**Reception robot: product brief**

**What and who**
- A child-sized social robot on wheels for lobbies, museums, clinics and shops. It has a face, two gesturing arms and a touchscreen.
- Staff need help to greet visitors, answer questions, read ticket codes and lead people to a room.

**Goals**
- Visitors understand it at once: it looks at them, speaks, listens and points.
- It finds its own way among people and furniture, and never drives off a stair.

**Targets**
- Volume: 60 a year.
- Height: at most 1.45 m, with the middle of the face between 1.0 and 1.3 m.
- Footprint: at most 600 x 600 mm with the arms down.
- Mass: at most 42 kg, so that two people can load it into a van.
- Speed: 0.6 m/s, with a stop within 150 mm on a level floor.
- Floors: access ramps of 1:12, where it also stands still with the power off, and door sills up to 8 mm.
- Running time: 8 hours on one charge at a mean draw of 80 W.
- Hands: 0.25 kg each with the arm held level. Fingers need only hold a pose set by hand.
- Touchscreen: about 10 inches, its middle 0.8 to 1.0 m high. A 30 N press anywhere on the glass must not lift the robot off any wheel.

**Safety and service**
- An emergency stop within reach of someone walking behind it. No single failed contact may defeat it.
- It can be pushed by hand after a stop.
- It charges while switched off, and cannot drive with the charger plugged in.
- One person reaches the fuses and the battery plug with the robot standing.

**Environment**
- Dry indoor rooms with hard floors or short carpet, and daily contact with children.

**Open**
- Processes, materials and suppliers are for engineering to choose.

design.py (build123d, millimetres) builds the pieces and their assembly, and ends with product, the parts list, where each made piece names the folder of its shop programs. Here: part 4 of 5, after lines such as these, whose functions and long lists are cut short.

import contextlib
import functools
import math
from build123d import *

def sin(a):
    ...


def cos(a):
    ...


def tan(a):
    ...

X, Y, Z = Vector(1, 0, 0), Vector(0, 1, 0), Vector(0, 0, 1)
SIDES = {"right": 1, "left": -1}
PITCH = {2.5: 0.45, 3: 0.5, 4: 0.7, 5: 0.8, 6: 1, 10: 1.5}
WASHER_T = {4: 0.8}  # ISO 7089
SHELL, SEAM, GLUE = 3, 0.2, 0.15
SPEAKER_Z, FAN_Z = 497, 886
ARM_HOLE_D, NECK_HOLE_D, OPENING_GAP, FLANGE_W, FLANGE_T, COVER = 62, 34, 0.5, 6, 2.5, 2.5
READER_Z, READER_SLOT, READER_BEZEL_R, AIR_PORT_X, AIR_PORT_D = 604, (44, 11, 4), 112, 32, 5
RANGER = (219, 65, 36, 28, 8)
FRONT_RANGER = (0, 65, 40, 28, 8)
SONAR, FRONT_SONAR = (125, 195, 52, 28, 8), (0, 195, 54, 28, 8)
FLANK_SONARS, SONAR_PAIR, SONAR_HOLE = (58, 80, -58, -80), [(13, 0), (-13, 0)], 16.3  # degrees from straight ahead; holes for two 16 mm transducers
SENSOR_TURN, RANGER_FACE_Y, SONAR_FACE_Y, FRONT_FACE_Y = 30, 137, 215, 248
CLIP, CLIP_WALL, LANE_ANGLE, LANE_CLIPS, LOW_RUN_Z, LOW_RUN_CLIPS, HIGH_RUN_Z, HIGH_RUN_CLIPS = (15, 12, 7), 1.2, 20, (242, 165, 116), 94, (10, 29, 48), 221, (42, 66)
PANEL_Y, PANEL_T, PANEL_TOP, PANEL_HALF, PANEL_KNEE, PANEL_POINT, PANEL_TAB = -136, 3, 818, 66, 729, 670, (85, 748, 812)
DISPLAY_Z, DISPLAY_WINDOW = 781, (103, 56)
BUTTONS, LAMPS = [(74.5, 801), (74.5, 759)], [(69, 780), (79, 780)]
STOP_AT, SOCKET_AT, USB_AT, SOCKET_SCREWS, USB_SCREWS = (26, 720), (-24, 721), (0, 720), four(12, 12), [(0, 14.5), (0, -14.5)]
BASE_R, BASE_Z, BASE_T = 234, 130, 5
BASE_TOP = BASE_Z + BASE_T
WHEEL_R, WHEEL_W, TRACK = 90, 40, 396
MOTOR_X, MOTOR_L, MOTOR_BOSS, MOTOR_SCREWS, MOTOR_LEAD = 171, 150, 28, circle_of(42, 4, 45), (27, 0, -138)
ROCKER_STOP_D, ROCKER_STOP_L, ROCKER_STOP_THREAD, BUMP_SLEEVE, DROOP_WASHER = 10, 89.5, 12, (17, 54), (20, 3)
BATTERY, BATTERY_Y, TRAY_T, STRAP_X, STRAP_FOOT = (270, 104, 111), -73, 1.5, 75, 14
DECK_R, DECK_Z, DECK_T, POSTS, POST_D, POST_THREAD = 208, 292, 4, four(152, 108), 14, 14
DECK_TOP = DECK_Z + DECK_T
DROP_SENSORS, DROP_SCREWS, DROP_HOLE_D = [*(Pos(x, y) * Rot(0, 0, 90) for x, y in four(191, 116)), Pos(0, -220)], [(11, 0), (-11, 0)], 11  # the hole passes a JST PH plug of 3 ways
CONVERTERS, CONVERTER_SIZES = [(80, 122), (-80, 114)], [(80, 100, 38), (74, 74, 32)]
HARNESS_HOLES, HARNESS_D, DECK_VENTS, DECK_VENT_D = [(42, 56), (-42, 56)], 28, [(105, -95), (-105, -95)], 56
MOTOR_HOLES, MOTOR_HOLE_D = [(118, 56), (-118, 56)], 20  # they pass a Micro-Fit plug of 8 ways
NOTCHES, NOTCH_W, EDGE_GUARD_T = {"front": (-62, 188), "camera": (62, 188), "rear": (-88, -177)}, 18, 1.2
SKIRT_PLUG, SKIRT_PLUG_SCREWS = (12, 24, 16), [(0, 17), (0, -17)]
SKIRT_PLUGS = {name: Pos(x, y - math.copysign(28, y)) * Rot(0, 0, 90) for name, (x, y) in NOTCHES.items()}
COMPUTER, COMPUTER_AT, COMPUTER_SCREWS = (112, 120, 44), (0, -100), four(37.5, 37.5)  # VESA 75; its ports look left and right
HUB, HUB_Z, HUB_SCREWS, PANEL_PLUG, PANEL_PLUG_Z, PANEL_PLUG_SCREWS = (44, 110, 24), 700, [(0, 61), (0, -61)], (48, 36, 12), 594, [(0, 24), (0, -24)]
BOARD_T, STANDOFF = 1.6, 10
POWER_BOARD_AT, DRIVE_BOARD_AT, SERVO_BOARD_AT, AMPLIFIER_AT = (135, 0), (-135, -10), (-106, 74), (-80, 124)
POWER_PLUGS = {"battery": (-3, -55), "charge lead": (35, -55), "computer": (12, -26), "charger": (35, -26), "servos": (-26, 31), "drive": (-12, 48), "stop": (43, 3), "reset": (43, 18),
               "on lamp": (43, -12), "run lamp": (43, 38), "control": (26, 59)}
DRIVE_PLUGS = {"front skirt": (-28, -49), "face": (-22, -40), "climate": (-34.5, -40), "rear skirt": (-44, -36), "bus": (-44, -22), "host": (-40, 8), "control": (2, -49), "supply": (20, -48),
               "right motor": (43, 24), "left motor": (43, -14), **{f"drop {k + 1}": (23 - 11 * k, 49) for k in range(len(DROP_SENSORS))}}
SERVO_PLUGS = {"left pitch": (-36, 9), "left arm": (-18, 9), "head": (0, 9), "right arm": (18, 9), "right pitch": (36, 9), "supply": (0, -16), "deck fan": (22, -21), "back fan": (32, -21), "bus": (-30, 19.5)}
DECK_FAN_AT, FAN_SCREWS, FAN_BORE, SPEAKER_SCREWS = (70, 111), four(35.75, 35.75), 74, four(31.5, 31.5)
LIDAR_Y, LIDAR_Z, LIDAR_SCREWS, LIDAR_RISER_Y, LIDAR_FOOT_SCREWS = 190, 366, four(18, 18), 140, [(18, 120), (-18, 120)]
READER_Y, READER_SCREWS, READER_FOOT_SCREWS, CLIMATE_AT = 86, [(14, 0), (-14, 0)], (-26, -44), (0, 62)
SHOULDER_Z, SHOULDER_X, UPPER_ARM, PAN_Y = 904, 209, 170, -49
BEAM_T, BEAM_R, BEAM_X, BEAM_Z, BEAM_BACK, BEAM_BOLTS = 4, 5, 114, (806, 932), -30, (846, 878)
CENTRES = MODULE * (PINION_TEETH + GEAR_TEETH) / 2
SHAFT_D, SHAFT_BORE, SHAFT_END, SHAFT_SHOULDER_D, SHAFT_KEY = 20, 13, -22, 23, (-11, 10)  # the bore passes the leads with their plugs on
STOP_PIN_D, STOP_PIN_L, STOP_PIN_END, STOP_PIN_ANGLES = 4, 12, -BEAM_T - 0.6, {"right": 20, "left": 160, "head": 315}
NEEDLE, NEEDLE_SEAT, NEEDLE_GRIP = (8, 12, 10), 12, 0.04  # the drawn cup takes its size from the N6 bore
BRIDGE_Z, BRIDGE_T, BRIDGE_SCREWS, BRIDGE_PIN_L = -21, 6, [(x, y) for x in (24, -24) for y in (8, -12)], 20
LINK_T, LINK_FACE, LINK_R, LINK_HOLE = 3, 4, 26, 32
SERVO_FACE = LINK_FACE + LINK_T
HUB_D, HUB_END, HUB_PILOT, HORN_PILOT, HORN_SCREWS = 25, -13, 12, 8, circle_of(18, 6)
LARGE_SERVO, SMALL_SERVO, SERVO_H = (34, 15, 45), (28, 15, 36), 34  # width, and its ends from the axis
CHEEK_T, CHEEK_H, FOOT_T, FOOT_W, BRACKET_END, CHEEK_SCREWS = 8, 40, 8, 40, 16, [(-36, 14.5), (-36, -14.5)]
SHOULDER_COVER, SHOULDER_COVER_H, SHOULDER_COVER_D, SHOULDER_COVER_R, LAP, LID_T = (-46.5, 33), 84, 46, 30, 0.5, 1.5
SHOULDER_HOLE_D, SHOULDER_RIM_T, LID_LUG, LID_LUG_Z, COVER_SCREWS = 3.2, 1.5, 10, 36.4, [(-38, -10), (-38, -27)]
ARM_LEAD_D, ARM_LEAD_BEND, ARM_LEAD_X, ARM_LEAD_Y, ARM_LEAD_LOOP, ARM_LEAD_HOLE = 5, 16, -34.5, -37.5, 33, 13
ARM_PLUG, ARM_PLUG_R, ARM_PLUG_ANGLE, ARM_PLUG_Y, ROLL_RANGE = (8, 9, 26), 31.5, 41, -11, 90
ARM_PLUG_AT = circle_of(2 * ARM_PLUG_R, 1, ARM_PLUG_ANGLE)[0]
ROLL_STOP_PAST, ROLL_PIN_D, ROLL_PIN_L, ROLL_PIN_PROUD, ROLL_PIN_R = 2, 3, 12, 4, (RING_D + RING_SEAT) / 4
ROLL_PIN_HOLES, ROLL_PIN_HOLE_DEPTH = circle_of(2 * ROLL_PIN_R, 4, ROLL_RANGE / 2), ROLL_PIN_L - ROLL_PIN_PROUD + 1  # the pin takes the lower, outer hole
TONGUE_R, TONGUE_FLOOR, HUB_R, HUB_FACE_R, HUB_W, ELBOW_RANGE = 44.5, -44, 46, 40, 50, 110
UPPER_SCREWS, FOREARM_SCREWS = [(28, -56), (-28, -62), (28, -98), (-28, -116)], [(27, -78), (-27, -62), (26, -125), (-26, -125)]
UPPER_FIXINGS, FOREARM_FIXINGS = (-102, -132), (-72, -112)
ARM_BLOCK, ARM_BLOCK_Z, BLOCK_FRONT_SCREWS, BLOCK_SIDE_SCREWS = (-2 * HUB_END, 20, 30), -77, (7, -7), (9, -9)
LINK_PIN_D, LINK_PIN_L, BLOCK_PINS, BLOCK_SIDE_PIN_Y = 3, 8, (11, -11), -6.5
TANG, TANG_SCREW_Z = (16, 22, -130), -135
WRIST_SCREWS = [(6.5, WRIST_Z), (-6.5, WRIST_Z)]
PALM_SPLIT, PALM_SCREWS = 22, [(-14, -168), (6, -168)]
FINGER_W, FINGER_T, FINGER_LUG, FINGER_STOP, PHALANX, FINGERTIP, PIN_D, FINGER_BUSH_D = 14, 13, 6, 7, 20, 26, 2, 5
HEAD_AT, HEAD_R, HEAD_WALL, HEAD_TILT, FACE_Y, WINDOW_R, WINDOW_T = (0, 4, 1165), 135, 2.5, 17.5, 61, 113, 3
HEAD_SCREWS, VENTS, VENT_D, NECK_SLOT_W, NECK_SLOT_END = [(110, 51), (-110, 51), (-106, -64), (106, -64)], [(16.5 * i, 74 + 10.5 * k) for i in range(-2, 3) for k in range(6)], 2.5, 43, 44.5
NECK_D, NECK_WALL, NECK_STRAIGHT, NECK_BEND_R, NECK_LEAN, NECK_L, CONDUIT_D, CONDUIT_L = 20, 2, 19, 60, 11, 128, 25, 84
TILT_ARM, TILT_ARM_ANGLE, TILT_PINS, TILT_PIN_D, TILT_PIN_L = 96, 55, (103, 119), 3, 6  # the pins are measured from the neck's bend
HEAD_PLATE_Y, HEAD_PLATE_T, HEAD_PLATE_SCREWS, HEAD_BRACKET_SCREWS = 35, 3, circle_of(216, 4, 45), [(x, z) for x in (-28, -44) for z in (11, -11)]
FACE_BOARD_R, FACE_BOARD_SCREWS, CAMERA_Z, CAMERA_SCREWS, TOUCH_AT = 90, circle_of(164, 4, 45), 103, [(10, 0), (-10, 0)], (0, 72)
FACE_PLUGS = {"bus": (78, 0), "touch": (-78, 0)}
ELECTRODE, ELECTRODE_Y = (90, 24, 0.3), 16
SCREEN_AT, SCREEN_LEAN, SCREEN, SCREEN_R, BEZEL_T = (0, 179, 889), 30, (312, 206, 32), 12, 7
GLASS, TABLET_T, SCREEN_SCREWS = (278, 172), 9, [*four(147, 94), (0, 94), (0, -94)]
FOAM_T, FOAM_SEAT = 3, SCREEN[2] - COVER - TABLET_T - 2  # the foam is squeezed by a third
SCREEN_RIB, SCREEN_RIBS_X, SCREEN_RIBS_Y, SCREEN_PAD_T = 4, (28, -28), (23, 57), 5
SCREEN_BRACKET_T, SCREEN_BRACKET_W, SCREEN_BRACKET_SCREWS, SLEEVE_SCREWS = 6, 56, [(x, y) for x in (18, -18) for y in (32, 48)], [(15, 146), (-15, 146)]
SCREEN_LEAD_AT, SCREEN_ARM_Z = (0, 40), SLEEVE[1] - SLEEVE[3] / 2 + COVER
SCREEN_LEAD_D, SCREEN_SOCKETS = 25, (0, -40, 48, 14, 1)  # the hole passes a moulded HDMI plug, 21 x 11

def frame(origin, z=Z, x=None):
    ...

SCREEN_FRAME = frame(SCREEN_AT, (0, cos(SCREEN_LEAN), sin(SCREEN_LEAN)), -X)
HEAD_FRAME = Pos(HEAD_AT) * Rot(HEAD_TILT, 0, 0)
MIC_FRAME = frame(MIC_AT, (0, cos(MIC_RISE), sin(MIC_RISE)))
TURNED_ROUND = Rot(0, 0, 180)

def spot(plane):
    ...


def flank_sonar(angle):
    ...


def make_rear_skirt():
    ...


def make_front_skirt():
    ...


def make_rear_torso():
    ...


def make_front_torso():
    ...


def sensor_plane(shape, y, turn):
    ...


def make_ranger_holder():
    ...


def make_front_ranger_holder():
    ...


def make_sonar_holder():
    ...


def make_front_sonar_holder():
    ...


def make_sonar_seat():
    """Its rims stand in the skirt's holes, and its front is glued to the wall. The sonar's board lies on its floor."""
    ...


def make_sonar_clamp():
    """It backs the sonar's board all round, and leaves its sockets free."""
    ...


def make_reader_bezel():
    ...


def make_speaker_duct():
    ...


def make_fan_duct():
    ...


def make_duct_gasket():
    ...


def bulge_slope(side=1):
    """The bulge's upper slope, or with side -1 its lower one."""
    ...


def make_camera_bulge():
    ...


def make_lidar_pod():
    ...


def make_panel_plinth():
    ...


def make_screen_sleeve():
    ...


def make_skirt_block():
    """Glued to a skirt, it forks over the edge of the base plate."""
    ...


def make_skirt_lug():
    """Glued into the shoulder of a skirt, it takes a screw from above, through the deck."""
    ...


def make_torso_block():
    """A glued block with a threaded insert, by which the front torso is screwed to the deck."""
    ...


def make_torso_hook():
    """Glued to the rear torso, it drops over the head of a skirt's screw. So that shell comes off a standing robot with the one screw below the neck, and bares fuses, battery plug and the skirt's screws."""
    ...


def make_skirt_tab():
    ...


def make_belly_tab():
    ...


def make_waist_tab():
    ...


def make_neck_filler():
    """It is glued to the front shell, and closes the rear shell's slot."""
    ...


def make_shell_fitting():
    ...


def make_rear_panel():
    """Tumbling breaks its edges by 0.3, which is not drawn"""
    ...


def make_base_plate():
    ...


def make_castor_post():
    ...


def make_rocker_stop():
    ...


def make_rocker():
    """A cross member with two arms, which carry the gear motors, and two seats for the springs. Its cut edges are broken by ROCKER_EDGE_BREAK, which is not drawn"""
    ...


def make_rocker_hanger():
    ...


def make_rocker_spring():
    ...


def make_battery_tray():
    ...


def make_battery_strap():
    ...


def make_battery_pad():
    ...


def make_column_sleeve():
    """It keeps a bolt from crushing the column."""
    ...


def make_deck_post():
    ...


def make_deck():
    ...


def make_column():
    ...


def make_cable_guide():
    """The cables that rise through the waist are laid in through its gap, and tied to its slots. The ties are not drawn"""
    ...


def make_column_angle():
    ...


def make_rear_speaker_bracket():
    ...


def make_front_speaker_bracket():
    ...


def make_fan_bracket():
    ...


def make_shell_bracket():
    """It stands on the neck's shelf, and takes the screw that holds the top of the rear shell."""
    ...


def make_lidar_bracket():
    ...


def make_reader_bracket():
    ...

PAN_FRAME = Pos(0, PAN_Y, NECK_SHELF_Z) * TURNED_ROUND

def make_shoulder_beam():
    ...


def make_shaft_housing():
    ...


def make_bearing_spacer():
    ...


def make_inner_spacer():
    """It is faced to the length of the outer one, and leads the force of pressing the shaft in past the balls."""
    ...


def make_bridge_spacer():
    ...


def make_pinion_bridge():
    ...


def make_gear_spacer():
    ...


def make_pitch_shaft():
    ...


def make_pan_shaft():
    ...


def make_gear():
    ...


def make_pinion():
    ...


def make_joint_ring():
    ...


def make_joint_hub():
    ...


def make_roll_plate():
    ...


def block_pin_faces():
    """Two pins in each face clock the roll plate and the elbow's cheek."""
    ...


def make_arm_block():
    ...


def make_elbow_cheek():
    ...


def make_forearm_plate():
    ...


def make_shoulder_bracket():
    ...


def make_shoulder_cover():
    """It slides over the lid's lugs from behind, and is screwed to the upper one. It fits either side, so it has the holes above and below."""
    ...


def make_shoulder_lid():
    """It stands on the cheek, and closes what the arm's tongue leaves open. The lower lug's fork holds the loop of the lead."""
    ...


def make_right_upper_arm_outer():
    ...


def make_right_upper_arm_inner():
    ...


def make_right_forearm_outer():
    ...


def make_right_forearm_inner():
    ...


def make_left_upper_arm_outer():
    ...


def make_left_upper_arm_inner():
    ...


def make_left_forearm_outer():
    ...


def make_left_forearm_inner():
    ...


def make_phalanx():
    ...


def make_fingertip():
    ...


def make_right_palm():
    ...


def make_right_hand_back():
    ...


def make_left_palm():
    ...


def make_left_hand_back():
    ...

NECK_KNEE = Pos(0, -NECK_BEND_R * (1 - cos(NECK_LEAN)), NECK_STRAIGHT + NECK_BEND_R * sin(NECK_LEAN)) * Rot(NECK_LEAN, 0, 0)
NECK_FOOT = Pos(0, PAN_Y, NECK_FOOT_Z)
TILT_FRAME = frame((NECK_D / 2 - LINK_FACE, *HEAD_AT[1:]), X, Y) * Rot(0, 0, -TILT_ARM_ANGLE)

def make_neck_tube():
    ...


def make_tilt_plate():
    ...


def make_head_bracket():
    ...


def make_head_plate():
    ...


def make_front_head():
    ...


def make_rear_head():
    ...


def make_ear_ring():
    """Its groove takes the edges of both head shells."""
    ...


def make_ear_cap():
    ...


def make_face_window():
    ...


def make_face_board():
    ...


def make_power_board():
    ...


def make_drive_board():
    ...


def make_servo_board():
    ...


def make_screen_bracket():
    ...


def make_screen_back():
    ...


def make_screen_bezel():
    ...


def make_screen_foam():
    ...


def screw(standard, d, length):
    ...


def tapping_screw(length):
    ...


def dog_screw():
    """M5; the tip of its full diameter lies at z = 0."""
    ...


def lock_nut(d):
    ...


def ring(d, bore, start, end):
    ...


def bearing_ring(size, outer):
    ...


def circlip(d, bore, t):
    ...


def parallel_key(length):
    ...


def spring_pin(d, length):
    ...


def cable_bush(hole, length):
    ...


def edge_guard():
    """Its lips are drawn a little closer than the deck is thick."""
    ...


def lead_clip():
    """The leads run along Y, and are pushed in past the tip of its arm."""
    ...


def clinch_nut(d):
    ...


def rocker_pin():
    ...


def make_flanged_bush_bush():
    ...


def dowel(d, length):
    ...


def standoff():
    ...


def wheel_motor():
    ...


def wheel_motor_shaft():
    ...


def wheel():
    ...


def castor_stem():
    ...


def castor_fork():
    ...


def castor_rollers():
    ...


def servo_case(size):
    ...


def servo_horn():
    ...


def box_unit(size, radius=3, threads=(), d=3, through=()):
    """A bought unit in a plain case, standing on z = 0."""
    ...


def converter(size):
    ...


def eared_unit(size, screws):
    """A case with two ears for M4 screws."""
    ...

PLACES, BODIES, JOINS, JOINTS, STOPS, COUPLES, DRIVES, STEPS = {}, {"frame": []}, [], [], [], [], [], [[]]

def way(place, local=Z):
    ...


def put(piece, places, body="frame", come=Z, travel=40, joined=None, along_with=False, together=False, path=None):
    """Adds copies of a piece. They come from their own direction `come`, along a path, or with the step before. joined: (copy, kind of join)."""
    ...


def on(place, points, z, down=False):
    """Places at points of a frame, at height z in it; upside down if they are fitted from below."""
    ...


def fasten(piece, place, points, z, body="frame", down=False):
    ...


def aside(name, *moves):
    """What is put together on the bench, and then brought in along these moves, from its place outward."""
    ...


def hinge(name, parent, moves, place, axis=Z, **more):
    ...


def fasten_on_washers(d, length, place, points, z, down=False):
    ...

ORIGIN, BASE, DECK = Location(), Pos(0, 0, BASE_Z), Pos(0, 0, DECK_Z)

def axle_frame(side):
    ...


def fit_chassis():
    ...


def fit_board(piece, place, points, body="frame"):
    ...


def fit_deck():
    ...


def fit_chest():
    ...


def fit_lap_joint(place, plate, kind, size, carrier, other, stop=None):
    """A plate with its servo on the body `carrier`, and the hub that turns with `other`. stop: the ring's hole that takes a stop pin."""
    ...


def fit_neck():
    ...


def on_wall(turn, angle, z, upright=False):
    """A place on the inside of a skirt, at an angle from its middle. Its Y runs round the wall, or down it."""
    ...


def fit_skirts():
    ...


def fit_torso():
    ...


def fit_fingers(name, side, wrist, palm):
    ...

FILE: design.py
def fit_arm(name, side):
    title, shoulder, upper, fore = name.title(), f"{name} shoulder", f"{name} upper arm", f"{name} forearm"
    top, elbow = Pos(side * SHOULDER_X, 0, SHOULDER_Z), Pos(side * SHOULDER_X, 0, SHOULDER_Z - UPPER_ARM)
    handed, roll, bend = top * Rot(0, 90 - 90 * side, 0), frame(top.position, Y, -X), frame(elbow.position, -side * X, -side * Y)
    inward = lambda place: place * frame((0, 0, 0), -side * X, -side * Y)
    seen_from_inside = lambda points: [(-side * y, z) for y, z in points]
    behind = handed * spot(Plane.XZ)
    put("Cable bush 13", behind * Pos(ARM_LEAD_X, 0, CHEEK_T - HUB_END), shoulder, travel=10, joined=(f"Shoulder bracket-{1 + (side < 0)}", "press"))
    put("Shoulder lid", handed, shoulder, Y, 60)
    fasten("Tapping screw 2.9x16", behind, CHEEK_SCREWS, CHEEK_T - HUB_END, shoulder)
    with aside(f"{name} arm", Y * 330):
        _, motor = fit_lap_joint(roll, "Roll plate", "Large", LARGE_SERVO, upper, shoulder, ROLL_PIN_HOLES[2 if side > 0 else 3])
        hinge(f"{name} shoulder roll", shoulder, upper, roll, -side * Z, range=[0, ROLL_RANGE])
        DRIVES.append({"joint": f"{name} shoulder roll", "by": motor, "rated": 2.8, "peak": 8, "speed": 90})
        joiner = top * Pos(0, LINK_FACE - ARM_BLOCK[1] / 2, ARM_BLOCK_Z) * Rot(0, 90 - 90 * side, 0)
        front_pins, side_pins = (on(joiner * face, [(0, z) for z in BLOCK_PINS], LINK_T - LINK_PIN_L) for face in block_pin_faces())
        copy = put("Arm block", joiner, upper, -Y)
        put("Link spring pin", front_pins, upper, travel=12, joined=(copy, "press"))
        fasten("Thread-lock screw M4x10", roll, [(x, ARM_BLOCK_Z) for x in BLOCK_FRONT_SCREWS], SERVO_FACE, upper)
        put("Elbow cheek", frame(elbow.position + X * (side * (LINK_T / 2 - HUB_END) - LINK_T / 2), X, Y), upper, side * Z)
        put("Link spring pin", side_pins, upper, travel=12, joined=(copy, "press"))
        fasten("Thread-lock screw M4x10", joiner * spot(Plane.YZ), [(0, z) for z in BLOCK_SIDE_SCREWS], LINK_T - HUB_END, upper)
        cover = put(f"{title} upper arm outer", top, upper, side * X, 70)
        fasten("Tapping screw 2.9x13", inward(top), [(0, z) for z in UPPER_FIXINGS], HUB_END, upper)
        radial = Vector(side * ARM_PLUG_AT[0], 0, ARM_PLUG_AT[1])
        put("Arm plug", top * frame(radial + Y * ARM_PLUG_Y, Y, radial), upper, -Z, joined=(cover, "glue"))
        with aside(f"{name} forearm", -side * X * 90):
            _, motor = fit_lap_joint(bend, "Forearm plate", "Small", SMALL_SERVO, fore, upper)
            with aside(f"{name} hand", side * X * 40):
                palm = put(f"{title} palm", elbow, fore)
                put(f"{title} hand back", elbow, fore, Y)
                fasten("Tapping screw 2.9x9.5", elbow * frame((0, 0, 0), Y, -X), [(-side * x, z) for x, z in PALM_SCREWS], PALM_SPLIT + 3, fore)
                fit_fingers(name, side, elbow, palm)
            fasten("Tapping screw 2.9x13", bend, [(0, TANG_SCREW_Z)], SERVO_FACE, fore)
        fasten("Thread-lock screw M2.5x25", bend, HORN_SCREWS, HUB_END - LINK_T, upper, True)
        STEPS[-1][-1]["travel"] = 60
        hinge(f"{name} elbow", upper, fore, bend, -side * Z, range=[0, ELBOW_RANGE])
        DRIVES.append({"joint": f"{name} elbow", "by": motor, "rated": 1.2, "peak": 3, "speed": 90})
        put(f"{title} forearm outer", elbow, fore, side * X, 70)
        fasten("Tapping screw 2.9x13", bend, [(0, z) for z in FOREARM_FIXINGS], SERVO_FACE, fore)
        put(f"{title} forearm inner", elbow, fore, -side * X, 70)
        fasten("Tapping screw 2.9x13", bend, seen_from_inside(FOREARM_SCREWS), LAP + 3, fore)
        fasten("Tapping screw 2.9x13", bend, WRIST_SCREWS, SERVO_FACE + 3, fore)
        fasten("Tapping screw 2.9x9.5", bend, WRIST_SCREWS, LINK_FACE - TANG[0] - 3, fore, True)
        put(f"{title} upper arm inner", top, upper, -side * X, 70)
        fasten("Tapping screw 2.9x13", inward(top), seen_from_inside(UPPER_SCREWS), 3 - LAP, upper)
    fasten("Thread-lock screw M2.5x30", roll, HORN_SCREWS, HUB_END - CHEEK_T, shoulder, True)
    put("Shoulder cover", handed, shoulder, -Y, 60)  # after the lead is laid in its fork and plugged in
    fasten("Tapping screw 2.9x9.5", top, [(side * x, y) for x, y in COVER_SCREWS], SHOULDER_COVER_H / 2 - COVER, shoulder)


def fit_head():
    facing, forward = HEAD_FRAME * frame((0, 0, 0), Y, -X), Vector(way(HEAD_FRAME, Y))
    plate = facing * Pos(0, 0, HEAD_PLATE_Y + HEAD_PLATE_T)
    with aside("face", -X * 3, forward * 160):
        shell = put("Front head", HEAD_FRAME, "head")
        put("Face window", facing * Pos(0, 0, FACE_Y - WINDOW_T), "head", joined=(shell, "glue"))
        put("Touch electrode", HEAD_FRAME, "head", -Z, joined=(shell, "glue"))
        with aside("face plate", forward * -70):
            put("Head plate", facing * Pos(0, 0, HEAD_PLATE_Y), "head")
            put("Head bracket", HEAD_FRAME, "head", -Y)
            bolts = [(-x, z) for x, z in HEAD_BRACKET_SCREWS]
            fasten("Thread-lock screw M4x12", plate, bolts, 0, "head")
            put("Lock nut M4", on(facing, bolts, HEAD_PLATE_Y - LINK_T, True), "head", travel=12)
            fit_board("Face board", plate, FACE_BOARD_SCREWS, "head")
            put("Head camera", plate * Pos(0, CAMERA_Z), "head")
            fasten("Screw M3x8", plate * Pos(0, CAMERA_Z), CAMERA_SCREWS, -HEAD_PLATE_T, "head", True)
            put("Touch sensor", on(facing, [TOUCH_AT], HEAD_PLATE_Y, True), "head")
            fasten("Screw M3x8", facing, [TOUCH_AT], HEAD_PLATE_Y - 4, "head", True)
        fasten("Tapping screw 2.9x9.5", facing, HEAD_PLATE_SCREWS, HEAD_PLATE_Y, "head", True)
    fasten("Thread-lock screw M2.5x25", TILT_FRAME, HORN_SCREWS, HUB_END - LINK_T, "head", True)
    for side in SIDES.values():
        ear = HEAD_FRAME * frame((0, 0, 0), side * X)
        with aside(f"ear {side}", forward * -100):
            ring = put("Ear ring", ear, "head")
            put("Ear cap", ear, "head", joined=(ring, "glue"))
    put("Rear head", HEAD_FRAME, "head", path=[forward * -30, -Y * 140])
    fasten("Tapping screw 2.9x13", facing, HEAD_SCREWS, -3, "head", True)
    STEPS[-1][-1]["travel"] = 70


def fit_screen():
    put("Screen back", SCREEN_FRAME)
    fasten_on_washers(4, 12, SCREEN_FRAME, SCREEN_BRACKET_SCREWS, SCREEN_PAD_T)
    put("Screen foam", SCREEN_FRAME * Pos(0, 0, FOAM_SEAT), joined=("Screen back-1", "glue"))
    put("Touchscreen", SCREEN_FRAME * Pos(0, 0, SCREEN[2] - COVER - TABLET_T))
    put("Screen bezel", SCREEN_FRAME)
    fasten("Tapping screw 2.9x13", SCREEN_FRAME, SCREEN_SCREWS, SCREEN[2] - BEZEL_T + 3)


def fitted(piece, shape):
    return [place * shape for place in PLACES[piece]]


# The electrics. Rails and what hangs on them:
#   25.9 V, 30 A: battery, whose plus the upper push button switches on and off -> power board, with fuses for the drives (30 A), the computer's converter, the logic and the stop circuit.
#   25.9 V, 7.5 A, ahead of that switch: the battery's charge lead -> fuse -> charging socket, so the robot charges switched off; and -> 1 A fuse -> lower push button.
#   Stop circuit, fed from the battery's side only. The charger's plug bridges the socket's third pole to minus, and so pulls a relay that opens the feed of both contacts of the stop button.
#     The first contact feeds a latching relay, which the lower push button pulls in; that feeds the first power relay, both wheel brakes and the bridges' enable. The first power relay closes onto a precharge resistor.
#     The second contact feeds the second power relay, in series, and a small relay that switches both the precharge resistor and the latch's feed. So either contact alone cuts drives, brakes and enable.
#     The controller closes the second power relay when the rail has risen, and refuses to if the rail shows that either has welded.
#   25.9 V switched, 25 A at the peak of all drives: servo converter (16 A), and through a 10 A fuse the drive board (2 x 4.3 A).
#   Wheel motors, 2.8 A rated, limited to 4.3 A: a 32 milliohm bridge each on the drive board; encoder and brake run in the same cable. The brakes are spring-applied: at a stop, a flat battery or switch-off
#     they give 3 N m a wheel, which stops the robot in about 0.1 m from 0.6 m/s and holds 2.2 times what a 1:12 ramp asks. The arms have no brakes, and sink against their gearing.
#     While the lower push button is held the brakes are open, also after a stop or switched off, and the robot is wheeled by hand. It shuts itself down at 22 V, which leaves the charge for that.
#   12 V, 30 A: servo converter -> servo board -> both fans, and five fused RS-485 leads, 26.8 A with all servos stalled: to each pitch servo (4.4 A; 0.5 mm2, 5 A fuse), to each arm's roll and elbow servo
#     (4.4 and 2.3 A; 0.75 mm2, then 0.5, 7 A fuse), and to the pan and tilt servo (4.6 A; 0.5 mm2, 5 A fuse). The servos' encoders answer on the bus.
#   12 V, 8 A, not switched: computer converter -> computer, amplifier, touchscreen and USB hub.
#     The computer's four USB ports take lidar, depth camera, drive board and hub; the hub takes touch, rear display, panel socket, head camera, reader and microphone.
#   5 V, 1 A, not switched: regulator on the drive board -> its controller, which also measures the battery; rangers, sonars, drop sensors and climate sensor.
#     An I2C switch gives front rangers, sonars, rear rangers, climate sensor and face a branch each, and drops one that hangs.
#   5 V, 1 A, not switched: a second regulator there -> face board and touch sensor, whose electrode lies inside the crown. Its plug is a JST XH, which fits none of the sensors' PH sockets.
#   The harness parts at the panel plug, at the skirts' plugs on the deck, at a plug in each upper arm, and at the sockets in the head; the plugs of arms and head pass the hollow shafts.


def cable(d, *corners, bend=None):
    """A cable through its corners, each rounded to four diameters, or as far as its legs let it. A corner is a point on the frame, or (body, point); on the body "loose" it finds its own curve."""
    bodies, points = zip(*((c[0], Vector(c[1])) if isinstance(c, tuple) and isinstance(c[0], str) else ("frame", Vector(c)) for c in corners))
    legs = [b - a for a, b in zip(points, points[1:])]
    turns = [0, *(a.get_angle(b) for a, b in zip(legs, legs[1:])), 0]
    room = [0.99 * leg.length / (tan(a / 2) + tan(b / 2) + 1e-6) for leg, a, b in zip(legs, turns, turns[1:])]
    through = [(bodies[0], points[0], legs[0])]
    for k, (a, b) in enumerate(zip(legs, legs[1:]), 1):
        if bodies[k] == "loose":
            continue
        if turns[k] < 12:
            through.append((bodies[k], points[k], a.normalized() + b.normalized()))
            continue
        r, ahead, steps = min(bend or max(4 * d, d / tan(turns[k] / 2)), *room[k - 1:k + 1]), a.normalized(), math.ceil(turns[k] / (31 if bend or d > 6 else 50))
        start, inward = points[k] - ahead * r * tan(turns[k] / 2), a.cross(b).cross(a).normalized()
        for t in (turns[k] * i / steps for i in range(steps + 1)):
            through.append((bodies[k], start + ahead * r * sin(t) + inward * r * (1 - cos(t)), ahead * cos(t) + inward * sin(t)))
    through.append((bodies[-1], points[-1], legs[-1]))
    return {"d": d, "finish": "black rubber", "through": [[body, [round(v, 3) for v in point], [round(v, 4) for v in heading.normalized()]] for body, point, heading in through]}


def at(place, *points, body="frame"):
    return [(body, (spot(place) * Pos(point)).position) for point in points]


def plug(board_at, plugs, name, rise):
    """Straight up out of a plug on the deck."""
    place = Pos(*board_at, DECK_TOP + STANDOFF + BOARD_T) * Pos(plugs[name])
    return at(place, (0, 0, 0), (0, 0, rise))


power = functools.partial(plug, POWER_BOARD_AT, POWER_PLUGS)
drive = functools.partial(plug, DRIVE_BOARD_AT, DRIVE_PLUGS)
servos = functools.partial(plug, SERVO_BOARD_AT, SERVO_PLUGS)


def computer(side, y, row=0):
    """Out of a port in the computer's right or left face, past the length of a plug, and up."""
    return at(Pos(side * COMPUTER[0] / 2, COMPUTER_AT[1] + y, DECK_TOP + 14 + 16 * row), (0, 0, 0), (side * 58, 0, 0), (side * 58, 0, 56 - 10 * row))


def hub(side, z):
    """Out of a port in the side of the USB hub."""
    return at(Pos(side * HUB[0] / 2, -HUB[2] / 2, HUB_Z + z), (0, 0, 0), (side * 56, 0, 0))


def amplifier_terminal(x, y):
    return at(Pos(*AMPLIFIER_AT, DECK_TOP + STANDOFF + 14), (x, y, 0), (x, y, 26))


def riser(x, y, top):
    """Up through the waist, beside the column."""
    return [(x, y, 432), (x, y, top)]


def down(hole, u, v, top=345, bottom=255):
    return [(hole[0] + u, hole[1] + v, top), (hole[0] + u, hole[1] + v, bottom)]


def behind_panel(point, deep):
    return at(Plane.XZ.offset(-PANEL_Y), (*point, -deep - 26), (*point, -deep))


def converter_terminal(k, y):
    side, half = 1 - 2 * k, CONVERTER_SIZES[k][0] / 2
    return at(Pos(*CONVERTERS[k], BASE_TOP + 13), (-side * (half + 30), y, 0), (-side * half, y, 0))


def through_neck(angle):
    u, v, foot = 2.3 * cos(angle), 2.3 * sin(angle), NECK_FOOT
    corner = NECK_STRAIGHT + NECK_BEND_R * tan(NECK_LEAN / 2)
    return [(u, PAN_Y + v, 884), *at(foot, (u, v, corner), body="neck"), *at(foot * NECK_KNEE, (u, v, NECK_L + 24), body="neck")]


def supply_cables():
    right, left = HARNESS_HOLES
    return [
        cable(9, *power("battery", 66), *down(DECK_VENTS[0], 4, -14, 374, BASE_TOP + TRAY_T + BATTERY[2])),
        cable(4.5, *power("charge lead", 44), *down(DECK_VENTS[0], 15, 2, 352, BASE_TOP + TRAY_T + BATTERY[2])),
        cable(7, *power("servos", 56), *down(right, 5, -3, 364), (14, 92, 200), *converter_terminal(0, -22)),
        cable(4, *power("computer", 64), (60, 62, 384), *down(left, 7, 5, 384), *converter_terminal(1, -20)),
        cable(5, *power("drive", 54), (60, -6, 392), (-60, -6, 392), *drive("supply", 54)[::-1]),
        cable(4, *power("control", 40), (60, -14, 380), (-60, -14, 380), *drive("control", 40)[::-1]),
        cable(9, *servos("supply", 66), *down(left, 0, -6, 374, 240), (10, 128, 205), *converter_terminal(0, 12)),
        cable(4, *computer(-1, -16), *down(left, -8, -1, 374), *converter_terminal(1, -8)),
        cable(3, *amplifier_terminal(9, -9), *down(left, 0, 9, 346), *converter_terminal(1, 20)),
        cable(3, *hub(-1, -44), (-76, 0, 600), *riser(-72, 8, 560)[::-1], *down(left, 4, 8, 380), *converter_terminal(1, 2)),
        cable(3, *to_screen(1)[::-1], (-50, 72, 800), *riser(-72, 22, 740)[::-1], *down(left, -4, 8, 380), *converter_terminal(1, 11)),
    ]


def to_screen(lane):
    """Round the screen's bracket, through its bush, and along the back of the touchscreen to a socket."""
    (x, y), side, back = SCREEN_LEAD_AT, -1 if lane > 0 else 1, SCREEN[2] - COVER - TABLET_T - 5
    socket = SCREEN_SOCKETS[1] + SCREEN_SOCKETS[3] / 2
    return [(side * 44, 72 + 3 * lane, 916), (-4 * lane, 112, 912), *at(SCREEN_FRAME, (x + 4 * lane, y, -26), (x + 4 * lane, y, back), (17 * lane, socket + 36, back), (17 * lane, socket, back))]


def panel_cables():
    """All but the two USB leads meet in one plug on the column. From there they hang in a loop, which lets the rear shell stand 250 away."""
    leads = [(4, power("stop", 36), (64, -30), STOP_AT, 39), (4.5, power("charger", 40), (56, -38), SOCKET_AT, 15), (2.5, power("reset", 34), (72, -22), BUTTONS[1], 19),
             (2.5, power("on lamp", 32), (72, -14), LAMPS[0], 7), (2.5, power("run lamp", 30), (78, -18), LAMPS[1], 7),
             (2.5, down(DECK_VENTS[0], -10, 10, 350, BASE_TOP + TRAY_T + BATTERY[2])[::-1], (64, -14), BUTTONS[0], 19)]
    cables, half, y = [], PANEL_PLUG[0] / 2, -PANEL_PLUG[2] / 2
    loop = lambda k: [(-66, -38 - 2 * k, 790), (-24 + 3 * k, -52, 780), (-20 + 5 * k, -58, 600), (20 + 4 * k, -62, 600)]
    for k, (d, source, lane, point, deep) in enumerate(leads):
        z = PANEL_PLUG_Z - 13 + 5 * k
        cables += [cable(d, *source, *riser(*lane, 545), (lane[0], y, z), (half, y, z)), cable(d, (-half, y, z), (-66, y, z), *loop(k), *behind_panel(point, deep))]
    return [*cables, cable(4, *hub(-1, -22), *loop(-1), *behind_panel(USB_AT, 24)), cable(3, *hub(-1, 0), *loop(-2), *behind_panel((-30, DISPLAY_Z), 8))]


def computer_cables():
    return [
        cable(5, *computer(1, 24, 1), *riser(56, 8, 740), (48, 72, 800), *to_screen(0)),
        cable(4.5, *computer(-1, 24, 1), *riser(-56, -38, 600), (-78, -20, 680), *hub(-1, 22)[::-1]),
        cable(3, *hub(1, 44), (60, 72, 800), *to_screen(-1)),
        cable(3, *hub(1, 22), (70, 30, 760), (58, 60, 795), (56, 58, 950), *at(MIC_FRAME, (0, 0, -34), (0, 0, -14))),
        cable(3, *hub(1, -44), (70, 40, READER_Z + 10), (46, READER_Y - 6, READER_Z), (19, READER_Y - 6, READER_Z)),
        cable(3, *computer(1, 24), (40, 0, 378), (34, 70, 378), (0, 126, 378), (0, LIDAR_Y - 36, 378)),
        cable(4, *computer(1, 4), (48, -10, 404), (42, 110, 352), *skirt_socket("camera", (0, 30, 48), (0, 30, 11), (0, 12, 11))),
        cable(4, *computer(-1, 4), *drive("host", 62)[::-1]),
        cable(3, *computer(-1, -16, 1), (-50, 0, 384), (-46, 90, 366), *amplifier_terminal(9, 9)[::-1]),
        cable(3, *amplifier_terminal(-9, -9), *riser(-76, 20, 460), (-56, -63, SPEAKER_Z), (-25, -63, SPEAKER_Z)),
        cable(3, *amplifier_terminal(-9, 9), (-60, 64, 432), (-56, 60, SPEAKER_Z), (-25, 60, SPEAKER_Z)),
        cable(2.5, *servos("back fan", 44), *riser(-66, -30, 760), (-62, -100, FAN_Z - 20), (-40, -100, FAN_Z - 20)),
        cable(2.5, *servos("deck fan", 30), (-20, 92, 338), (10, 92, 312), (DECK_FAN_AT[0] - 40, 92, 312)),
        cable(2.5, *drive("bus", 28), *servos("bus", 28)[::-1]),
        cable(2.5, *drive("climate", 42), *riser(-56, 30, 570), (-40, CLIMATE_AT[1], READER_Z - 6), (-13, CLIMATE_AT[1], READER_Z - 6)),
    ]


def skirt_socket(name, *points):
    return at(Pos(0, 0, DECK_TOP) * SKIRT_PLUGS[name], *points)


def skirt_cables():
    """They stay on their skirt, and come away with it once its plugs are pulled."""
    def wall(turn, z, *angles):
        return [point for angle in angles for point in at(on_wall(turn, angle, z), (0, 0, CLIP[2] / 2))]

    def lane(turn, side, u, *heights):
        return [point for z in heights for point in at(on_wall(turn, side * LANE_ANGLE, z, True), (side * u, 0, CLIP[2] / 2))]

    def from_plug(name, turn, side, u):
        """In a loop from the plug, down through the notch, and into the top clip of a lane."""
        (x, y), top = NOTCHES[name], DECK_TOP + SKIRT_PLUG[2]
        x, near = x + math.copysign(1, x) * u, SKIRT_PLUGS[name].position.Y
        return [(x, near, top), (x, near, top + 28), (x, y, top + 28), (x, y, DECK_Z - 12), *lane(turn, side, u, LANE_CLIPS[0] + 20)]

    def behind(turn, shape, side, y, angle, *points):
        flip = Pos(0, 0, shape[1]) * Rot(0, 90 - 90 * side, 0) * Pos(0, 0, -shape[1])
        return at(turn * flip * spot(sensor_plane(shape, y, angle)), *((u, side * v, -deep) for u, v, deep in points))

    def to_ranger(turn, side, u, z):
        """Over its holder, and down into its back, away from the tyre."""
        return [*wall(turn, z, side * 45, side * 53), *behind(turn, RANGER, side, RANGER_FACE_Y, SENSOR_TURN, (u, z - RANGER[1], 25), (u, 0, 25), (u, 0, 11.6))]

    front, (upper, lower), (near, far, *_) = TURNED_ROUND, (LOW_RUN_Z + 2, LOW_RUN_Z - 2), FLANK_SONARS
    run = lambda turn, z, side, first: wall(turn, z, *(side * angle / 2 for angle in range(2 * first, 2 * LOW_RUN_CLIPS[-1], 19)))
    to_middle = lambda side: [*wall(front, lower, side * 22), *wall(front, FRONT_RANGER[1], side * 10), (-side * 9.5, FRONT_FACE_Y - 10, FRONT_RANGER[1])]
    sonar = lambda side, u: behind(front, SONAR, side, SONAR_FACE_Y, SENSOR_TURN, (u, 0, 34), (u, 0, 13.1))
    middle = lambda u: behind(front, FRONT_SONAR, 1, FRONT_FACE_Y, 0, (u, 0, 34), (u, 0, 13.1))
    flank = lambda angle, u, v=0: at(front * spot(flank_sonar(angle)), (u, v, -28), (u, 0, -28), (u, 0, -13.6))[not v:]
    camera, drop = front * spot(bulge_slope()), front * spot(bulge_slope(-1).offset(-COVER - 11 - GLUE))
    cables = [
        cable(3, *from_plug("front", front, 1, 3.3), *lane(front, 1, 3.3, HIGH_RUN_Z), *wall(front, HIGH_RUN_Z, 30, HIGH_RUN_CLIPS[0], 54, HIGH_RUN_CLIPS[1], 74), *flank(far, 8, HIGH_RUN_Z - SONAR[1])),
        cable(2.5, *from_plug("front", front, 1, -3.2), *lane(front, 1, -3.2, 215), (-56, 222, 180), (-8, 218, 152), *at(drop, (8, -4, -12), (8, -4, 0))),
        cable(4, *from_plug("camera", front, -1, 0), *lane(front, -1, 0, 190), (60, 200, 166), *at(camera, (-16, 38, -19), (-16, 11, -19))),
        cable(3, *to_ranger(ORIGIN, -1, -1, lower)[::-1], *run(ORIGIN, lower, -1, LOW_RUN_CLIPS[0])[::-1], *wall(ORIGIN, lower, 0), *run(ORIGIN, lower, 1, LOW_RUN_CLIPS[0]), *to_ranger(ORIGIN, 1, -1, lower)),
    ]
    for name, turn, side in (("front", front, 1), ("rear", ORIGIN, -1)):
        cables.append(cable(3, *from_plug(name, turn, side, 0), *lane(turn, side, 0, upper), *run(turn, upper, side, LOW_RUN_CLIPS[1]), *to_ranger(turn, side, 4, upper)))
    for side in SIDES.values():
        cables += [cable(3, *to_middle(side)[::-1], *run(front, lower, side, LOW_RUN_CLIPS[1]), *to_ranger(front, side, -1, lower)),
                   cable(3, *flank(side * far, -side * 8)[::-1], *flank(side * near, side * 8)), cable(3, *flank(side * near, -side * 8)[::-1], *sonar(side, 8)),
                   cable(3, *sonar(side, -8)[::-1], *middle(side * 8))]
    return cables


def base_cables():
    cables = [cable(4.5, *drive("front skirt", 40), (-172, -16, 350), (-160, 60, 350), *skirt_socket("front", (-18, 31, 54), (0, 31, 12), (0, 12, 12))),
              cable(3, *drive("rear skirt", 30), (-158, -92, 340), *skirt_socket("rear", (22, 0, 44), (22, 0, 8), (6, 0, 8)))]
    for (name, side), hole, below in zip(SIDES.items(), HARNESS_HOLES, MOTOR_HOLES):
        over, lead = [(-40, 47, 392)] if side > 0 else [], axle_frame(side) * Pos(MOTOR_LEAD)
        cables.append(cable(6, *drive(f"{name} motor", 50), *over, *down(hole, 0 if side > 0 else 7, 7 if side > 0 else -3, 375 if side > 0 else 358), *down(below, 0, 0, 190, WHEEL_R),
                            *at(lead, (below[1] - MOTOR_LEAD[0], 0, 0), (0, 0, 0), body="rocker"), bend=20))  # its level run follows the rocker
    for k, place in enumerate(DROP_SENSORS, 1):
        x, y, _ = place.position
        under = [(-110, -40, 278), (-70, 140, 262), (math.copysign(150, x), 140, 255)] if y > 0 else [(-90, -150, 262), (x * 0.8, -150, 258)]
        cables.append(cable(2.5, *drive(f"drop {k}", 26), *down(DECK_VENTS[1], 5 * k - 16, 18, 334, 280), *under, (x, y, 225 + 4 * k), (x, y, BASE_Z)))
    return cables


def arm_cables(name, side):
    shoulder, upper, fore = f"{name} shoulder", f"{name} upper arm", f"{name} forearm"
    on_side = lambda body, origin, *points: [(body, Vector(side * (origin[0] + x), y, origin[1] + z)) for x, y, z in points]
    top, elbow, socket = (SHOULDER_X, SHOULDER_Z), (SHOULDER_X, SHOULDER_Z - UPPER_ARM), (BEAM_X + 20, SHOULDER_Z - CENTRES - 17)
    (x, z), y, loop = ARM_PLUG_AT, SERVO_FACE + 20, ARM_LEAD_X + ARM_LEAD_LOOP
    rise = z - (x - loop) * tan(ARM_PLUG_ANGLE)
    across = lambda y: [(58, y, 392)] if side > 0 else []
    return [
        cable(4, *servos(f"{name} pitch", 48), *across(66), *riser(side * 66, 2, 730), *on_side("frame", socket, (-4, -42, -50), (0, -42, 0), (0, -13, 0))),
        cable(ARM_LEAD_D, *servos(f"{name} arm", 52), *across(58), *riser(side * 64, 14, 780), *on_side("frame", top, (-150, 0, 0), (-124, 0, 0)),
              *on_side(shoulder, top, (-60, -3, 0), (ARM_LEAD_X, -3, 0), (ARM_LEAD_X, ARM_LEAD_Y, 0), (ARM_LEAD_X, ARM_LEAD_Y, -ARM_LEAD_LOOP), (loop, ARM_LEAD_Y, -ARM_LEAD_LOOP)),
              *on_side("loose", top, (loop, ARM_LEAD_Y, rise)), *on_side(upper, top, (x, ARM_LEAD_Y, z), (x, ARM_PLUG_Y, z)), bend=ARM_LEAD_BEND),
        cable(ARM_LEAD_D, *on_side(upper, top, (x, ARM_PLUG_Y + ARM_PLUG[2], z), (x, 33, z), (-32, y, z), (-32, y, -17), (-13, y, -17)), bend=ARM_LEAD_BEND),
        cable(4, *on_side(upper, top, (13, y, -17), (32, y, -17), (32, 14, -48), (27, 14, -125)), *on_side(upper, elbow, (27, 33, 14), (26, 31, -20), (24, 0, -37), (20, -28, -24)),
              *on_side(fore, elbow, (-y, -33, -17), (-y, -10, -17))),  # it winds round the elbow's bearing, and slackens as the arm bends
    ]

def head_cables():
    facing, tilt = HEAD_FRAME * frame((0, 0, 0), Y, -X), TILT_FRAME * Pos(0, -17, SERVO_FACE + 20)
    pan, back = PAN_FRAME * Pos(0, -CENTRES - 17, 20), HEAD_PLATE_Y + HEAD_PLATE_T
    foil = (30, math.sqrt((HEAD_R - HEAD_WALL - ELECTRODE[2]) ** 2 - 30 ** 2 - ELECTRODE_Y ** 2), ELECTRODE_Y)
    return [
        cable(4, *servos("head", 52), *riser(-62, 13, 900), *at(pan, (62, 0, 0), (10, 0, 0))),
        cable(4, *at(pan, (-10, 0, 0), (-62, 0, 0)), (61, -10, 900), (34, PAN_Y, 872), *through_neck(0), *at(tilt, (-50, -30, -12), (-34, 0, 0), (-10, 0, 0), body="neck")),
        cable(3, *hub(1, 0), (70, -30, 790), (52, -60, 852), (20, -60, 866), *through_neck(240), *at(facing, (0, 60, -55), (0, CAMERA_Z, 0), (0, CAMERA_Z, back), body="head")),
        cable(3, *drive("face", 46), *riser(-56, -16, 800), (-52, PAN_Y, 860), *through_neck(120), *at(facing, (50, 20, -50), (*FACE_PLUGS["bus"], 0), (*FACE_PLUGS["bus"], back + STANDOFF), body="head")),
        cable(2.5, *at(facing, (TOUCH_AT[0] - 13, TOUCH_AT[1], HEAD_PLATE_Y - 2), (-40, TOUCH_AT[1], HEAD_PLATE_Y - 4), (*FACE_PLUGS["touch"], 12), (*FACE_PLUGS["touch"], back + STANDOFF), body="head")),
        cable(2, *at(facing, (TOUCH_AT[0] + 13, TOUCH_AT[1], HEAD_PLATE_Y - 2), (30, TOUCH_AT[1], HEAD_PLATE_Y - 3), (30, 104, ELECTRODE_Y), foil, body="head")),
    ]


def harness():
    return [*supply_cables(), *panel_cables(), *computer_cables(), *base_cables(), *skirt_cables(), *arm_cables("right", 1), *arm_cables("left", -1), *head_cables()]


WHEEL_MOTOR = "planetary gear motor 52 mm, 24 V 45 W, 51:1, 70 rpm, 4 N m, spring-applied brake 0.06 N m, quadrature encoder, suppressed; keyed shaft 12 in two ball bearings, 450 N radial"
LARGE_BUS_SERVO = "RS-485 bus servo 12 V, 34 x 60 x 34, 270:1, 8.3 N m at stall, 2.8 N m continuous, 30 rpm, 12-bit magnetic encoder"
SMALL_BUS_SERVO = "RS-485 bus servo 12 V, 28 x 51 x 34, 210:1, 3.9 N m at stall, 1.2 N m continuous, 60 rpm, 12-bit magnetic encoder"
CASTOR = "twin-wheel castor 60, stem M10 x 15, 50 kg"
STOP_BUTTON = "emergency stop button 22 mm, 34 mm head, twist release, 2 NC"
PUSH_BUTTON = "metal push button 12 mm, 24 V 2 A"
GREY = "#c3c6ca paint"


def made(material, finish, *names):
    return {name: {"folder": name.lower().replace(" ", "_"), "material": material, "finish": finish} for name in names}


def unit(name, material, finish, grams, tapped_holes=()):
    return {"bought": name, "material": material, "finish": finish, "grams": grams, **({"threads": tapped_holes} if tapped_holes else {})}


def threads(points, d, start, end, pitch=None, male=False):
    return [{"male": male, "d": d, "pitch": pitch or PITCH[d], "from": [x, y, start], "to": [x, y, end]} for x, y in points]


def gesture(pitch, roll, elbow):
    return {f"{name} {joint}": value for name in SIDES for joint, value in (("shoulder pitch", pitch), ("shoulder roll", roll), ("elbow", elbow))}


if __name__ == "__main__":
    fit_chassis()
    fit_deck()
    fit_chest()
    fit_neck()
    fit_skirts()
    fit_torso()
    for arm in SIDES.items():
        fit_arm(*arm)
    fit_head()
    fit_screen()

    assembly = Compound(children=[
        *fitted("Rear torso", make_rear_torso()),  # Rear torso
        *fitted("Front torso", make_front_torso()),  # Front torso
        *fitted("Rear skirt", make_rear_skirt()),  # Rear skirt
        *fitted("Front skirt", make_front_skirt()),  # Front skirt
        *fitted("Torso block", make_torso_block()),  # Torso block
        *fitted("Torso hook", make_torso_hook()),  # Torso hook
        *fitted("Skirt block", make_skirt_block()),  # Skirt block
        *fitted("Skirt lug", make_skirt_lug()),  # Skirt lug
        *fitted("Skirt tab", make_skirt_tab()),  # Skirt tab
        *fitted("Belly tab", make_belly_tab()),  # Belly tab
        *fitted("Waist tab", make_waist_tab()),  # Waist tab
        *fitted("Cable guide", make_cable_guide()),  # Cable guide
        *fitted("Sonar clamp", make_sonar_clamp()),  # Sonar clamp
        *fitted("Speaker duct", make_speaker_duct()),  # Speaker duct
        *fitted("Fan duct", make_fan_duct()),  # Fan duct
        *fitted("Panel plinth", make_panel_plinth()),  # Panel plinth
        *fitted("Reader bezel", make_reader_bezel()),  # Reader bezel
        *fitted("Neck filler", make_neck_filler()),  # Neck filler
        *fitted("Lidar pod", make_lidar_pod()),  # Lidar pod
        *fitted("Screen sleeve", make_screen_sleeve()),  # Screen sleeve
        *fitted("Camera bulge", make_camera_bulge()),  # Camera bulge
        *fitted("Ranger holder", make_ranger_holder()),  # Ranger holder
        *fitted("Front ranger holder", make_front_ranger_holder()),  # Front ranger holder
        *fitted("Sonar holder", make_sonar_holder()),  # Sonar holder
        *fitted("Front sonar holder", make_front_sonar_holder()),  # Front sonar holder
        *fitted("Sonar seat", make_sonar_seat()),  # Sonar seat
        *fitted("Screen back", make_screen_back()),  # Screen back
        *fitted("Screen bezel", make_screen_bezel()),  # Screen bezel
        *fitted("Front head", make_front_head()),  # Front head
        *fitted("Rear head", make_rear_head()),  # Rear head
        *fitted("Ear ring", make_ear_ring()),  # Ear ring
        *fitted("Shoulder cover", make_shoulder_cover()),  # Shoulder cover
        *fitted("Shoulder lid", make_shoulder_lid()),  # Shoulder lid
        *fitted("Right upper arm outer", make_right_upper_arm_outer()),  # Right upper arm outer
        *fitted("Right upper arm inner", make_right_upper_arm_inner()),  # Right upper arm inner
        *fitted("Left upper arm outer", make_left_upper_arm_outer()),  # Left upper arm outer
        *fitted("Left upper arm inner", make_left_upper_arm_inner()),  # Left upper arm inner
        *fitted("Right forearm outer", make_right_forearm_outer()),  # Right forearm outer
        *fitted("Right forearm inner", make_right_forearm_inner()),  # Right forearm inner
        *fitted("Left forearm outer", make_left_forearm_outer()),  # Left forearm outer
        *fitted("Left forearm inner", make_left_forearm_inner()),  # Left forearm inner
        *fitted("Right palm", make_right_palm()),  # Right palm
        *fitted("Left palm", make_left_palm()),  # Left palm
        *fitted("Right hand back", make_right_hand_back()),  # Right hand back
        *fitted("Left hand back", make_left_hand_back()),  # Left hand back
        *fitted("Phalanx", make_phalanx()),  # Phalanx
        *fitted("Fingertip", make_fingertip()),  # Fingertip
        *fitted("Ear cap", make_ear_cap()),  # Ear cap
        *fitted("Face window", make_face_window()),  # Face window
        *fitted("Screen foam", make_screen_foam()),  # Screen foam
        *fitted("Battery pad", make_battery_pad()),  # Battery pad
        *fitted("Duct gasket", make_duct_gasket()),  # Duct gasket
        *fitted("Base plate", make_base_plate()),  # Base plate
        *fitted("Rocker", make_rocker()),  # Rocker
        *fitted("Pinion bridge", make_pinion_bridge()),  # Pinion bridge
        *fitted("Battery tray", make_battery_tray()),  # Battery tray
        *fitted("Battery strap", make_battery_strap()),  # Battery strap
        *fitted("Column angle", make_column_angle()),  # Column angle
        *fitted("Rear speaker bracket", make_rear_speaker_bracket()),  # Rear speaker bracket
        *fitted("Front speaker bracket", make_front_speaker_bracket()),  # Front speaker bracket
        *fitted("Fan bracket", make_fan_bracket()),  # Fan bracket
        *fitted("Shell bracket", make_shell_bracket()),  # Shell bracket
        *fitted("Reader bracket", make_reader_bracket()),  # Reader bracket
        *fitted("Screen bracket", make_screen_bracket()),  # Screen bracket
        *fitted("Neck tube", make_neck_tube()),  # Neck tube
        *fitted("Tilt plate", make_tilt_plate()),  # Tilt plate
        *fitted("Rear panel", make_rear_panel()),  # Rear panel
        *fitted("Head plate", make_head_plate()),  # Head plate
        *fitted("Deck", make_deck()),  # Deck
        *fitted("Lidar bracket", make_lidar_bracket()),  # Lidar bracket
        *fitted("Shoulder beam", make_shoulder_beam()),  # Shoulder beam
        *fitted("Head bracket", make_head_bracket()),  # Head bracket
        *fitted("Roll plate", make_roll_plate()),  # Roll plate
        *fitted("Elbow cheek", make_elbow_cheek()),  # Elbow cheek
        *fitted("Forearm plate", make_forearm_plate()),  # Forearm plate
        *fitted("Column", make_column()),  # Column
        *fitted("Column sleeve", make_column_sleeve()),  # Column sleeve
        *fitted("Deck post", make_deck_post()),  # Deck post
        *fitted("Castor post", make_castor_post()),  # Castor post
        *fitted("Rocker stop", make_rocker_stop()),  # Rocker stop
        *fitted("Rocker hanger", make_rocker_hanger()),  # Rocker hanger
        *fitted("Shaft housing", make_shaft_housing()),  # Shaft housing
        *fitted("Bearing spacer", make_bearing_spacer()),  # Bearing spacer
        *fitted("Inner spacer", make_inner_spacer()),  # Inner spacer
        *fitted("Gear spacer", make_gear_spacer()),  # Gear spacer
        *fitted("Bridge spacer", make_bridge_spacer()),  # Bridge spacer
        *fitted("Joint ring", make_joint_ring()),  # Joint ring
        *fitted("Joint hub", make_joint_hub()),  # Joint hub
        *fitted("Arm block", make_arm_block()),  # Arm block
        *fitted("Shoulder bracket", make_shoulder_bracket()),  # Shoulder bracket
        *fitted("Pitch shaft", make_pitch_shaft()),  # Pitch shaft
        *fitted("Pan shaft", make_pan_shaft()),  # Pan shaft
        *fitted("Shell fitting", make_shell_fitting()),  # Shell fitting
        *fitted("Gear", make_gear()),  # Gear
        *fitted("Pinion", make_pinion()),  # Pinion
        *fitted("Rocker spring", make_rocker_spring()),  # Rocker spring
        *fitted("Power board", make_power_board()),  # Power board
        *fitted("Drive board", make_drive_board()),  # Drive board
        *fitted("Servo board", make_servo_board()),  # Servo board
        *fitted("Face board", make_face_board()),  # Face board
        *fitted("Thread-lock screw M2.5x20", screw("ISO4762", 2.5, 20)),  # Thread-lock screw M2.5x20
        *fitted("Thread-lock screw M2.5x25", screw("ISO4762", 2.5, 25)),  # Thread-lock screw M2.5x25
        *fitted("Thread-lock screw M2.5x30", screw("ISO4762", 2.5, 30)),  # Thread-lock screw M2.5x30
        *fitted("Thread-lock screw M3x8", screw("ISO4762", 3, 8)),  # Thread-lock screw M3x8
        *fitted("Thread-lock screw M3x10", screw("ISO4762", 3, 10)),  # Thread-lock screw M3x10
        *fitted("Thread-lock screw M4x8", screw("ISO4762", 4, 8)),  # Thread-lock screw M4x8
        *fitted("Thread-lock screw M4x10", screw("ISO4762", 4, 10)),  # Thread-lock screw M4x10
        *fitted("Thread-lock screw M4x12", screw("ISO4762", 4, 12)),  # Thread-lock screw M4x12
        *fitted("Thread-lock screw M4x25", screw("ISO4762", 4, 25)),  # Thread-lock screw M4x25
        *fitted("Screw M4x30", screw("ISO4762", 4, 30)),  # Screw M4x30
        *fitted("Thread-lock screw M5x8", screw("ISO4762", 5, 8)),  # Thread-lock screw M5x8
        *fitted("Thread-lock screw M5x12", screw("ISO4762", 5, 12)),  # Thread-lock screw M5x12
        *fitted("Thread-lock screw M5x16", screw("ISO4762", 5, 16)),  # Thread-lock screw M5x16
        *fitted("Screw M5x16", screw("ISO4762", 5, 16)),  # Screw M5x16
        *fitted("Thread-lock screw M6x16", screw("ISO4762", 6, 16)),  # Thread-lock screw M6x16
        *fitted("Screw M6x55", screw("ISO4762", 6, 55)),  # Screw M6x55
        *fitted("Screw M6x60", screw("ISO4762", 6, 60)),  # Screw M6x60
        *fitted("Thread-lock screw M10x16", screw("ISO4762", 10, 16)),  # Thread-lock screw M10x16
        *fitted("Screw M3x8", screw("ISO4762", 3, 8)),  # Screw M3x8
        *fitted("Screw M3x10", screw("ISO4762", 3, 10)),  # Screw M3x10
        *fitted("Thread-lock countersunk screw M3x8", screw("ISO10642", 3, 8)),  # Thread-lock countersunk screw M3x8
        *fitted("Thread-lock countersunk screw M3x10", screw("ISO10642", 3, 10)),  # Thread-lock countersunk screw M3x10
        *fitted("Thread-lock button screw M5x12", screw("ISO7380", 5, 12)),  # Thread-lock button screw M5x12
        *fitted("Button screw M3x6", screw("ISO7380", 3, 6)),  # Button screw M3x6
        *fitted("Tapping screw 2.9x9.5", tapping_screw(9.5)),  # Tapping screw 2.9x9.5
        *fitted("Tapping screw 2.9x13", tapping_screw(13)),  # Tapping screw 2.9x13
        *fitted("Tapping screw 2.9x16", tapping_screw(16)),  # Tapping screw 2.9x16
        *fitted("Lock nut M4", lock_nut(4)),  # Lock nut M4
        *fitted("Lock nut M5", lock_nut(5)),  # Lock nut M5
        *fitted("Lock nut M6", lock_nut(6)),  # Lock nut M6
        *fitted("Clinch nut M3", clinch_nut(3)),  # Clinch nut M3
        *fitted("Clinch nut M4", clinch_nut(4)),  # Clinch nut M4
        *fitted("Washer M4", ring(9, 4.3, 0, WASHER_T[4])),  # Washer M4
        *fitted("Washer M6", ring(12, 6.4, 0, 1.6)),  # Washer M6
        *fitted("Insert M5", ring(6, 5, -8, 0)),  # Insert M5
        *fitted("E-clip 6", circlip(12, 6, 0.7)),  # E-clip 6
        *fitted("Bearing 6804 inner ring", bearing_ring(6804, False)),  # Bearing 6804 inner ring
        *fitted("Bearing 6804 outer ring", bearing_ring(6804, True)),  # Bearing 6804 outer ring
        *fitted("Bearing 6805 inner ring", bearing_ring(6805, False)),  # Bearing 6805 inner ring
        *fitted("Bearing 6805 outer ring", bearing_ring(6805, True)),  # Bearing 6805 outer ring
        *fitted("Finger spring pin", spring_pin(PIN_D, FINGER_W)),  # Finger spring pin
        *fitted("Thread-lock dog screw M5x10", dog_screw()),  # Thread-lock dog screw M5x10
        *fitted("Stop spring pin", spring_pin(STOP_PIN_D, STOP_PIN_L)),  # Stop spring pin
        *fitted("Roll stop spring pin", spring_pin(ROLL_PIN_D, ROLL_PIN_L)),  # Roll stop spring pin
        *fitted("Tilt spring pin", spring_pin(TILT_PIN_D, TILT_PIN_L)),  # Tilt spring pin
        *fitted("Link spring pin", spring_pin(LINK_PIN_D, LINK_PIN_L)),  # Link spring pin
        *fitted("Bridge pin", dowel(NEEDLE[0], BRIDGE_PIN_L)),  # Bridge pin
        *fitted("Needle bearing HK0810", ring(NEEDLE[1] + NEEDLE_GRIP, NEEDLE[0] + 0.02, 0, NEEDLE[2])),  # Needle bearing HK0810
        *fitted("Finger friction bush", ring(FINGER_BUSH_D + 0.4, PIN_D - 0.3, -FINGER_LUG / 2, FINGER_LUG / 2)),  # Finger friction bush
        *fitted("Cable bush 11", cable_bush(DROP_HOLE_D, BASE_T - 1)),  # Cable bush 11
        *fitted("Cable bush 13", cable_bush(SHAFT_BORE, 6)),  # Cable bush 13
        *fitted("Cable bush 16", cable_bush(NECK_D - 2 * NECK_WALL, 4)),  # Cable bush 16
        *fitted("Cable bush 20", cable_bush(MOTOR_HOLE_D, BASE_T + 1)),  # Cable bush 20
        *fitted("Cable bush 25", cable_bush(SCREEN_LEAD_D, SCREEN_BRACKET_T)),  # Cable bush 25
        *fitted("Cable bush 28", cable_bush(HARNESS_D, DECK_T)),  # Cable bush 28
        *fitted("Cable bush 56", cable_bush(DECK_VENT_D, DECK_T)),  # Cable bush 56
        *fitted("Edge guard", edge_guard()),  # Edge guard
        *fitted("Lead clip", lead_clip()),  # Lead clip
        *fitted("Large washer M5", ring(15, 5.3, 0, 1.2)),  # Large washer M5
        *fitted("Penny washer M5", ring(DROOP_WASHER[0], 5.3, 0, 1.5)),  # Penny washer M5
        *fitted("Shaft circlip 20", circlip(24, 19, 1.2)),  # Shaft circlip 20
        *fitted("Key 4x4x10", parallel_key(10)),  # Key 4x4x10
        *fitted("Key 4x4x20", parallel_key(20)),  # Key 4x4x20
        *fitted("Rocker pin", rocker_pin()),  # Rocker pin
        *fitted("Rocker bush", make_flanged_bush_bush()),  # Rocker bush
        *fitted("Bump sleeve", ring(BUMP_SLEEVE[0], ROCKER_STOP_D - 0.4, 0, BUMP_SLEEVE[1])),  # Bump sleeve
        *fitted("Droop washer", ring(DROOP_WASHER[0], ROCKER_STOP_D - 0.4, 0, DROOP_WASHER[1])),  # Droop washer
        *fitted("Standoff M3x10", standoff()),  # Standoff M3x10
        *fitted("Wheel motor", wheel_motor()),  # Wheel motor
        *fitted("Wheel motor shaft", wheel_motor_shaft()),  # Wheel motor shaft
        *fitted("Wheel", wheel()),  # Wheel
        *fitted("Castor stem", castor_stem()),  # Castor stem
        *fitted("Castor fork", castor_fork()),  # Castor fork
        *fitted("Castor rollers", castor_rollers()),  # Castor rollers
        *fitted("Large servo", servo_case(LARGE_SERVO)),  # Large servo
        *fitted("Large servo horn", servo_horn()),  # Large servo horn
        *fitted("Small servo", servo_case(SMALL_SERVO)),  # Small servo
        *fitted("Small servo horn", servo_horn()),  # Small servo horn
        *fitted("Battery", box_unit(BATTERY, 5)),  # Battery
        *fitted("Servo converter", converter(CONVERTER_SIZES[0])),  # Servo converter
        *fitted("Computer converter", converter(CONVERTER_SIZES[1])),  # Computer converter
        *fitted("Computer", box_unit(COMPUTER, 8, COMPUTER_SCREWS, 4)),  # Computer
        *fitted("USB hub", eared_unit(HUB, HUB_SCREWS)),  # USB hub
        *fitted("Panel plug", eared_unit(PANEL_PLUG, PANEL_PLUG_SCREWS)),  # Panel plug
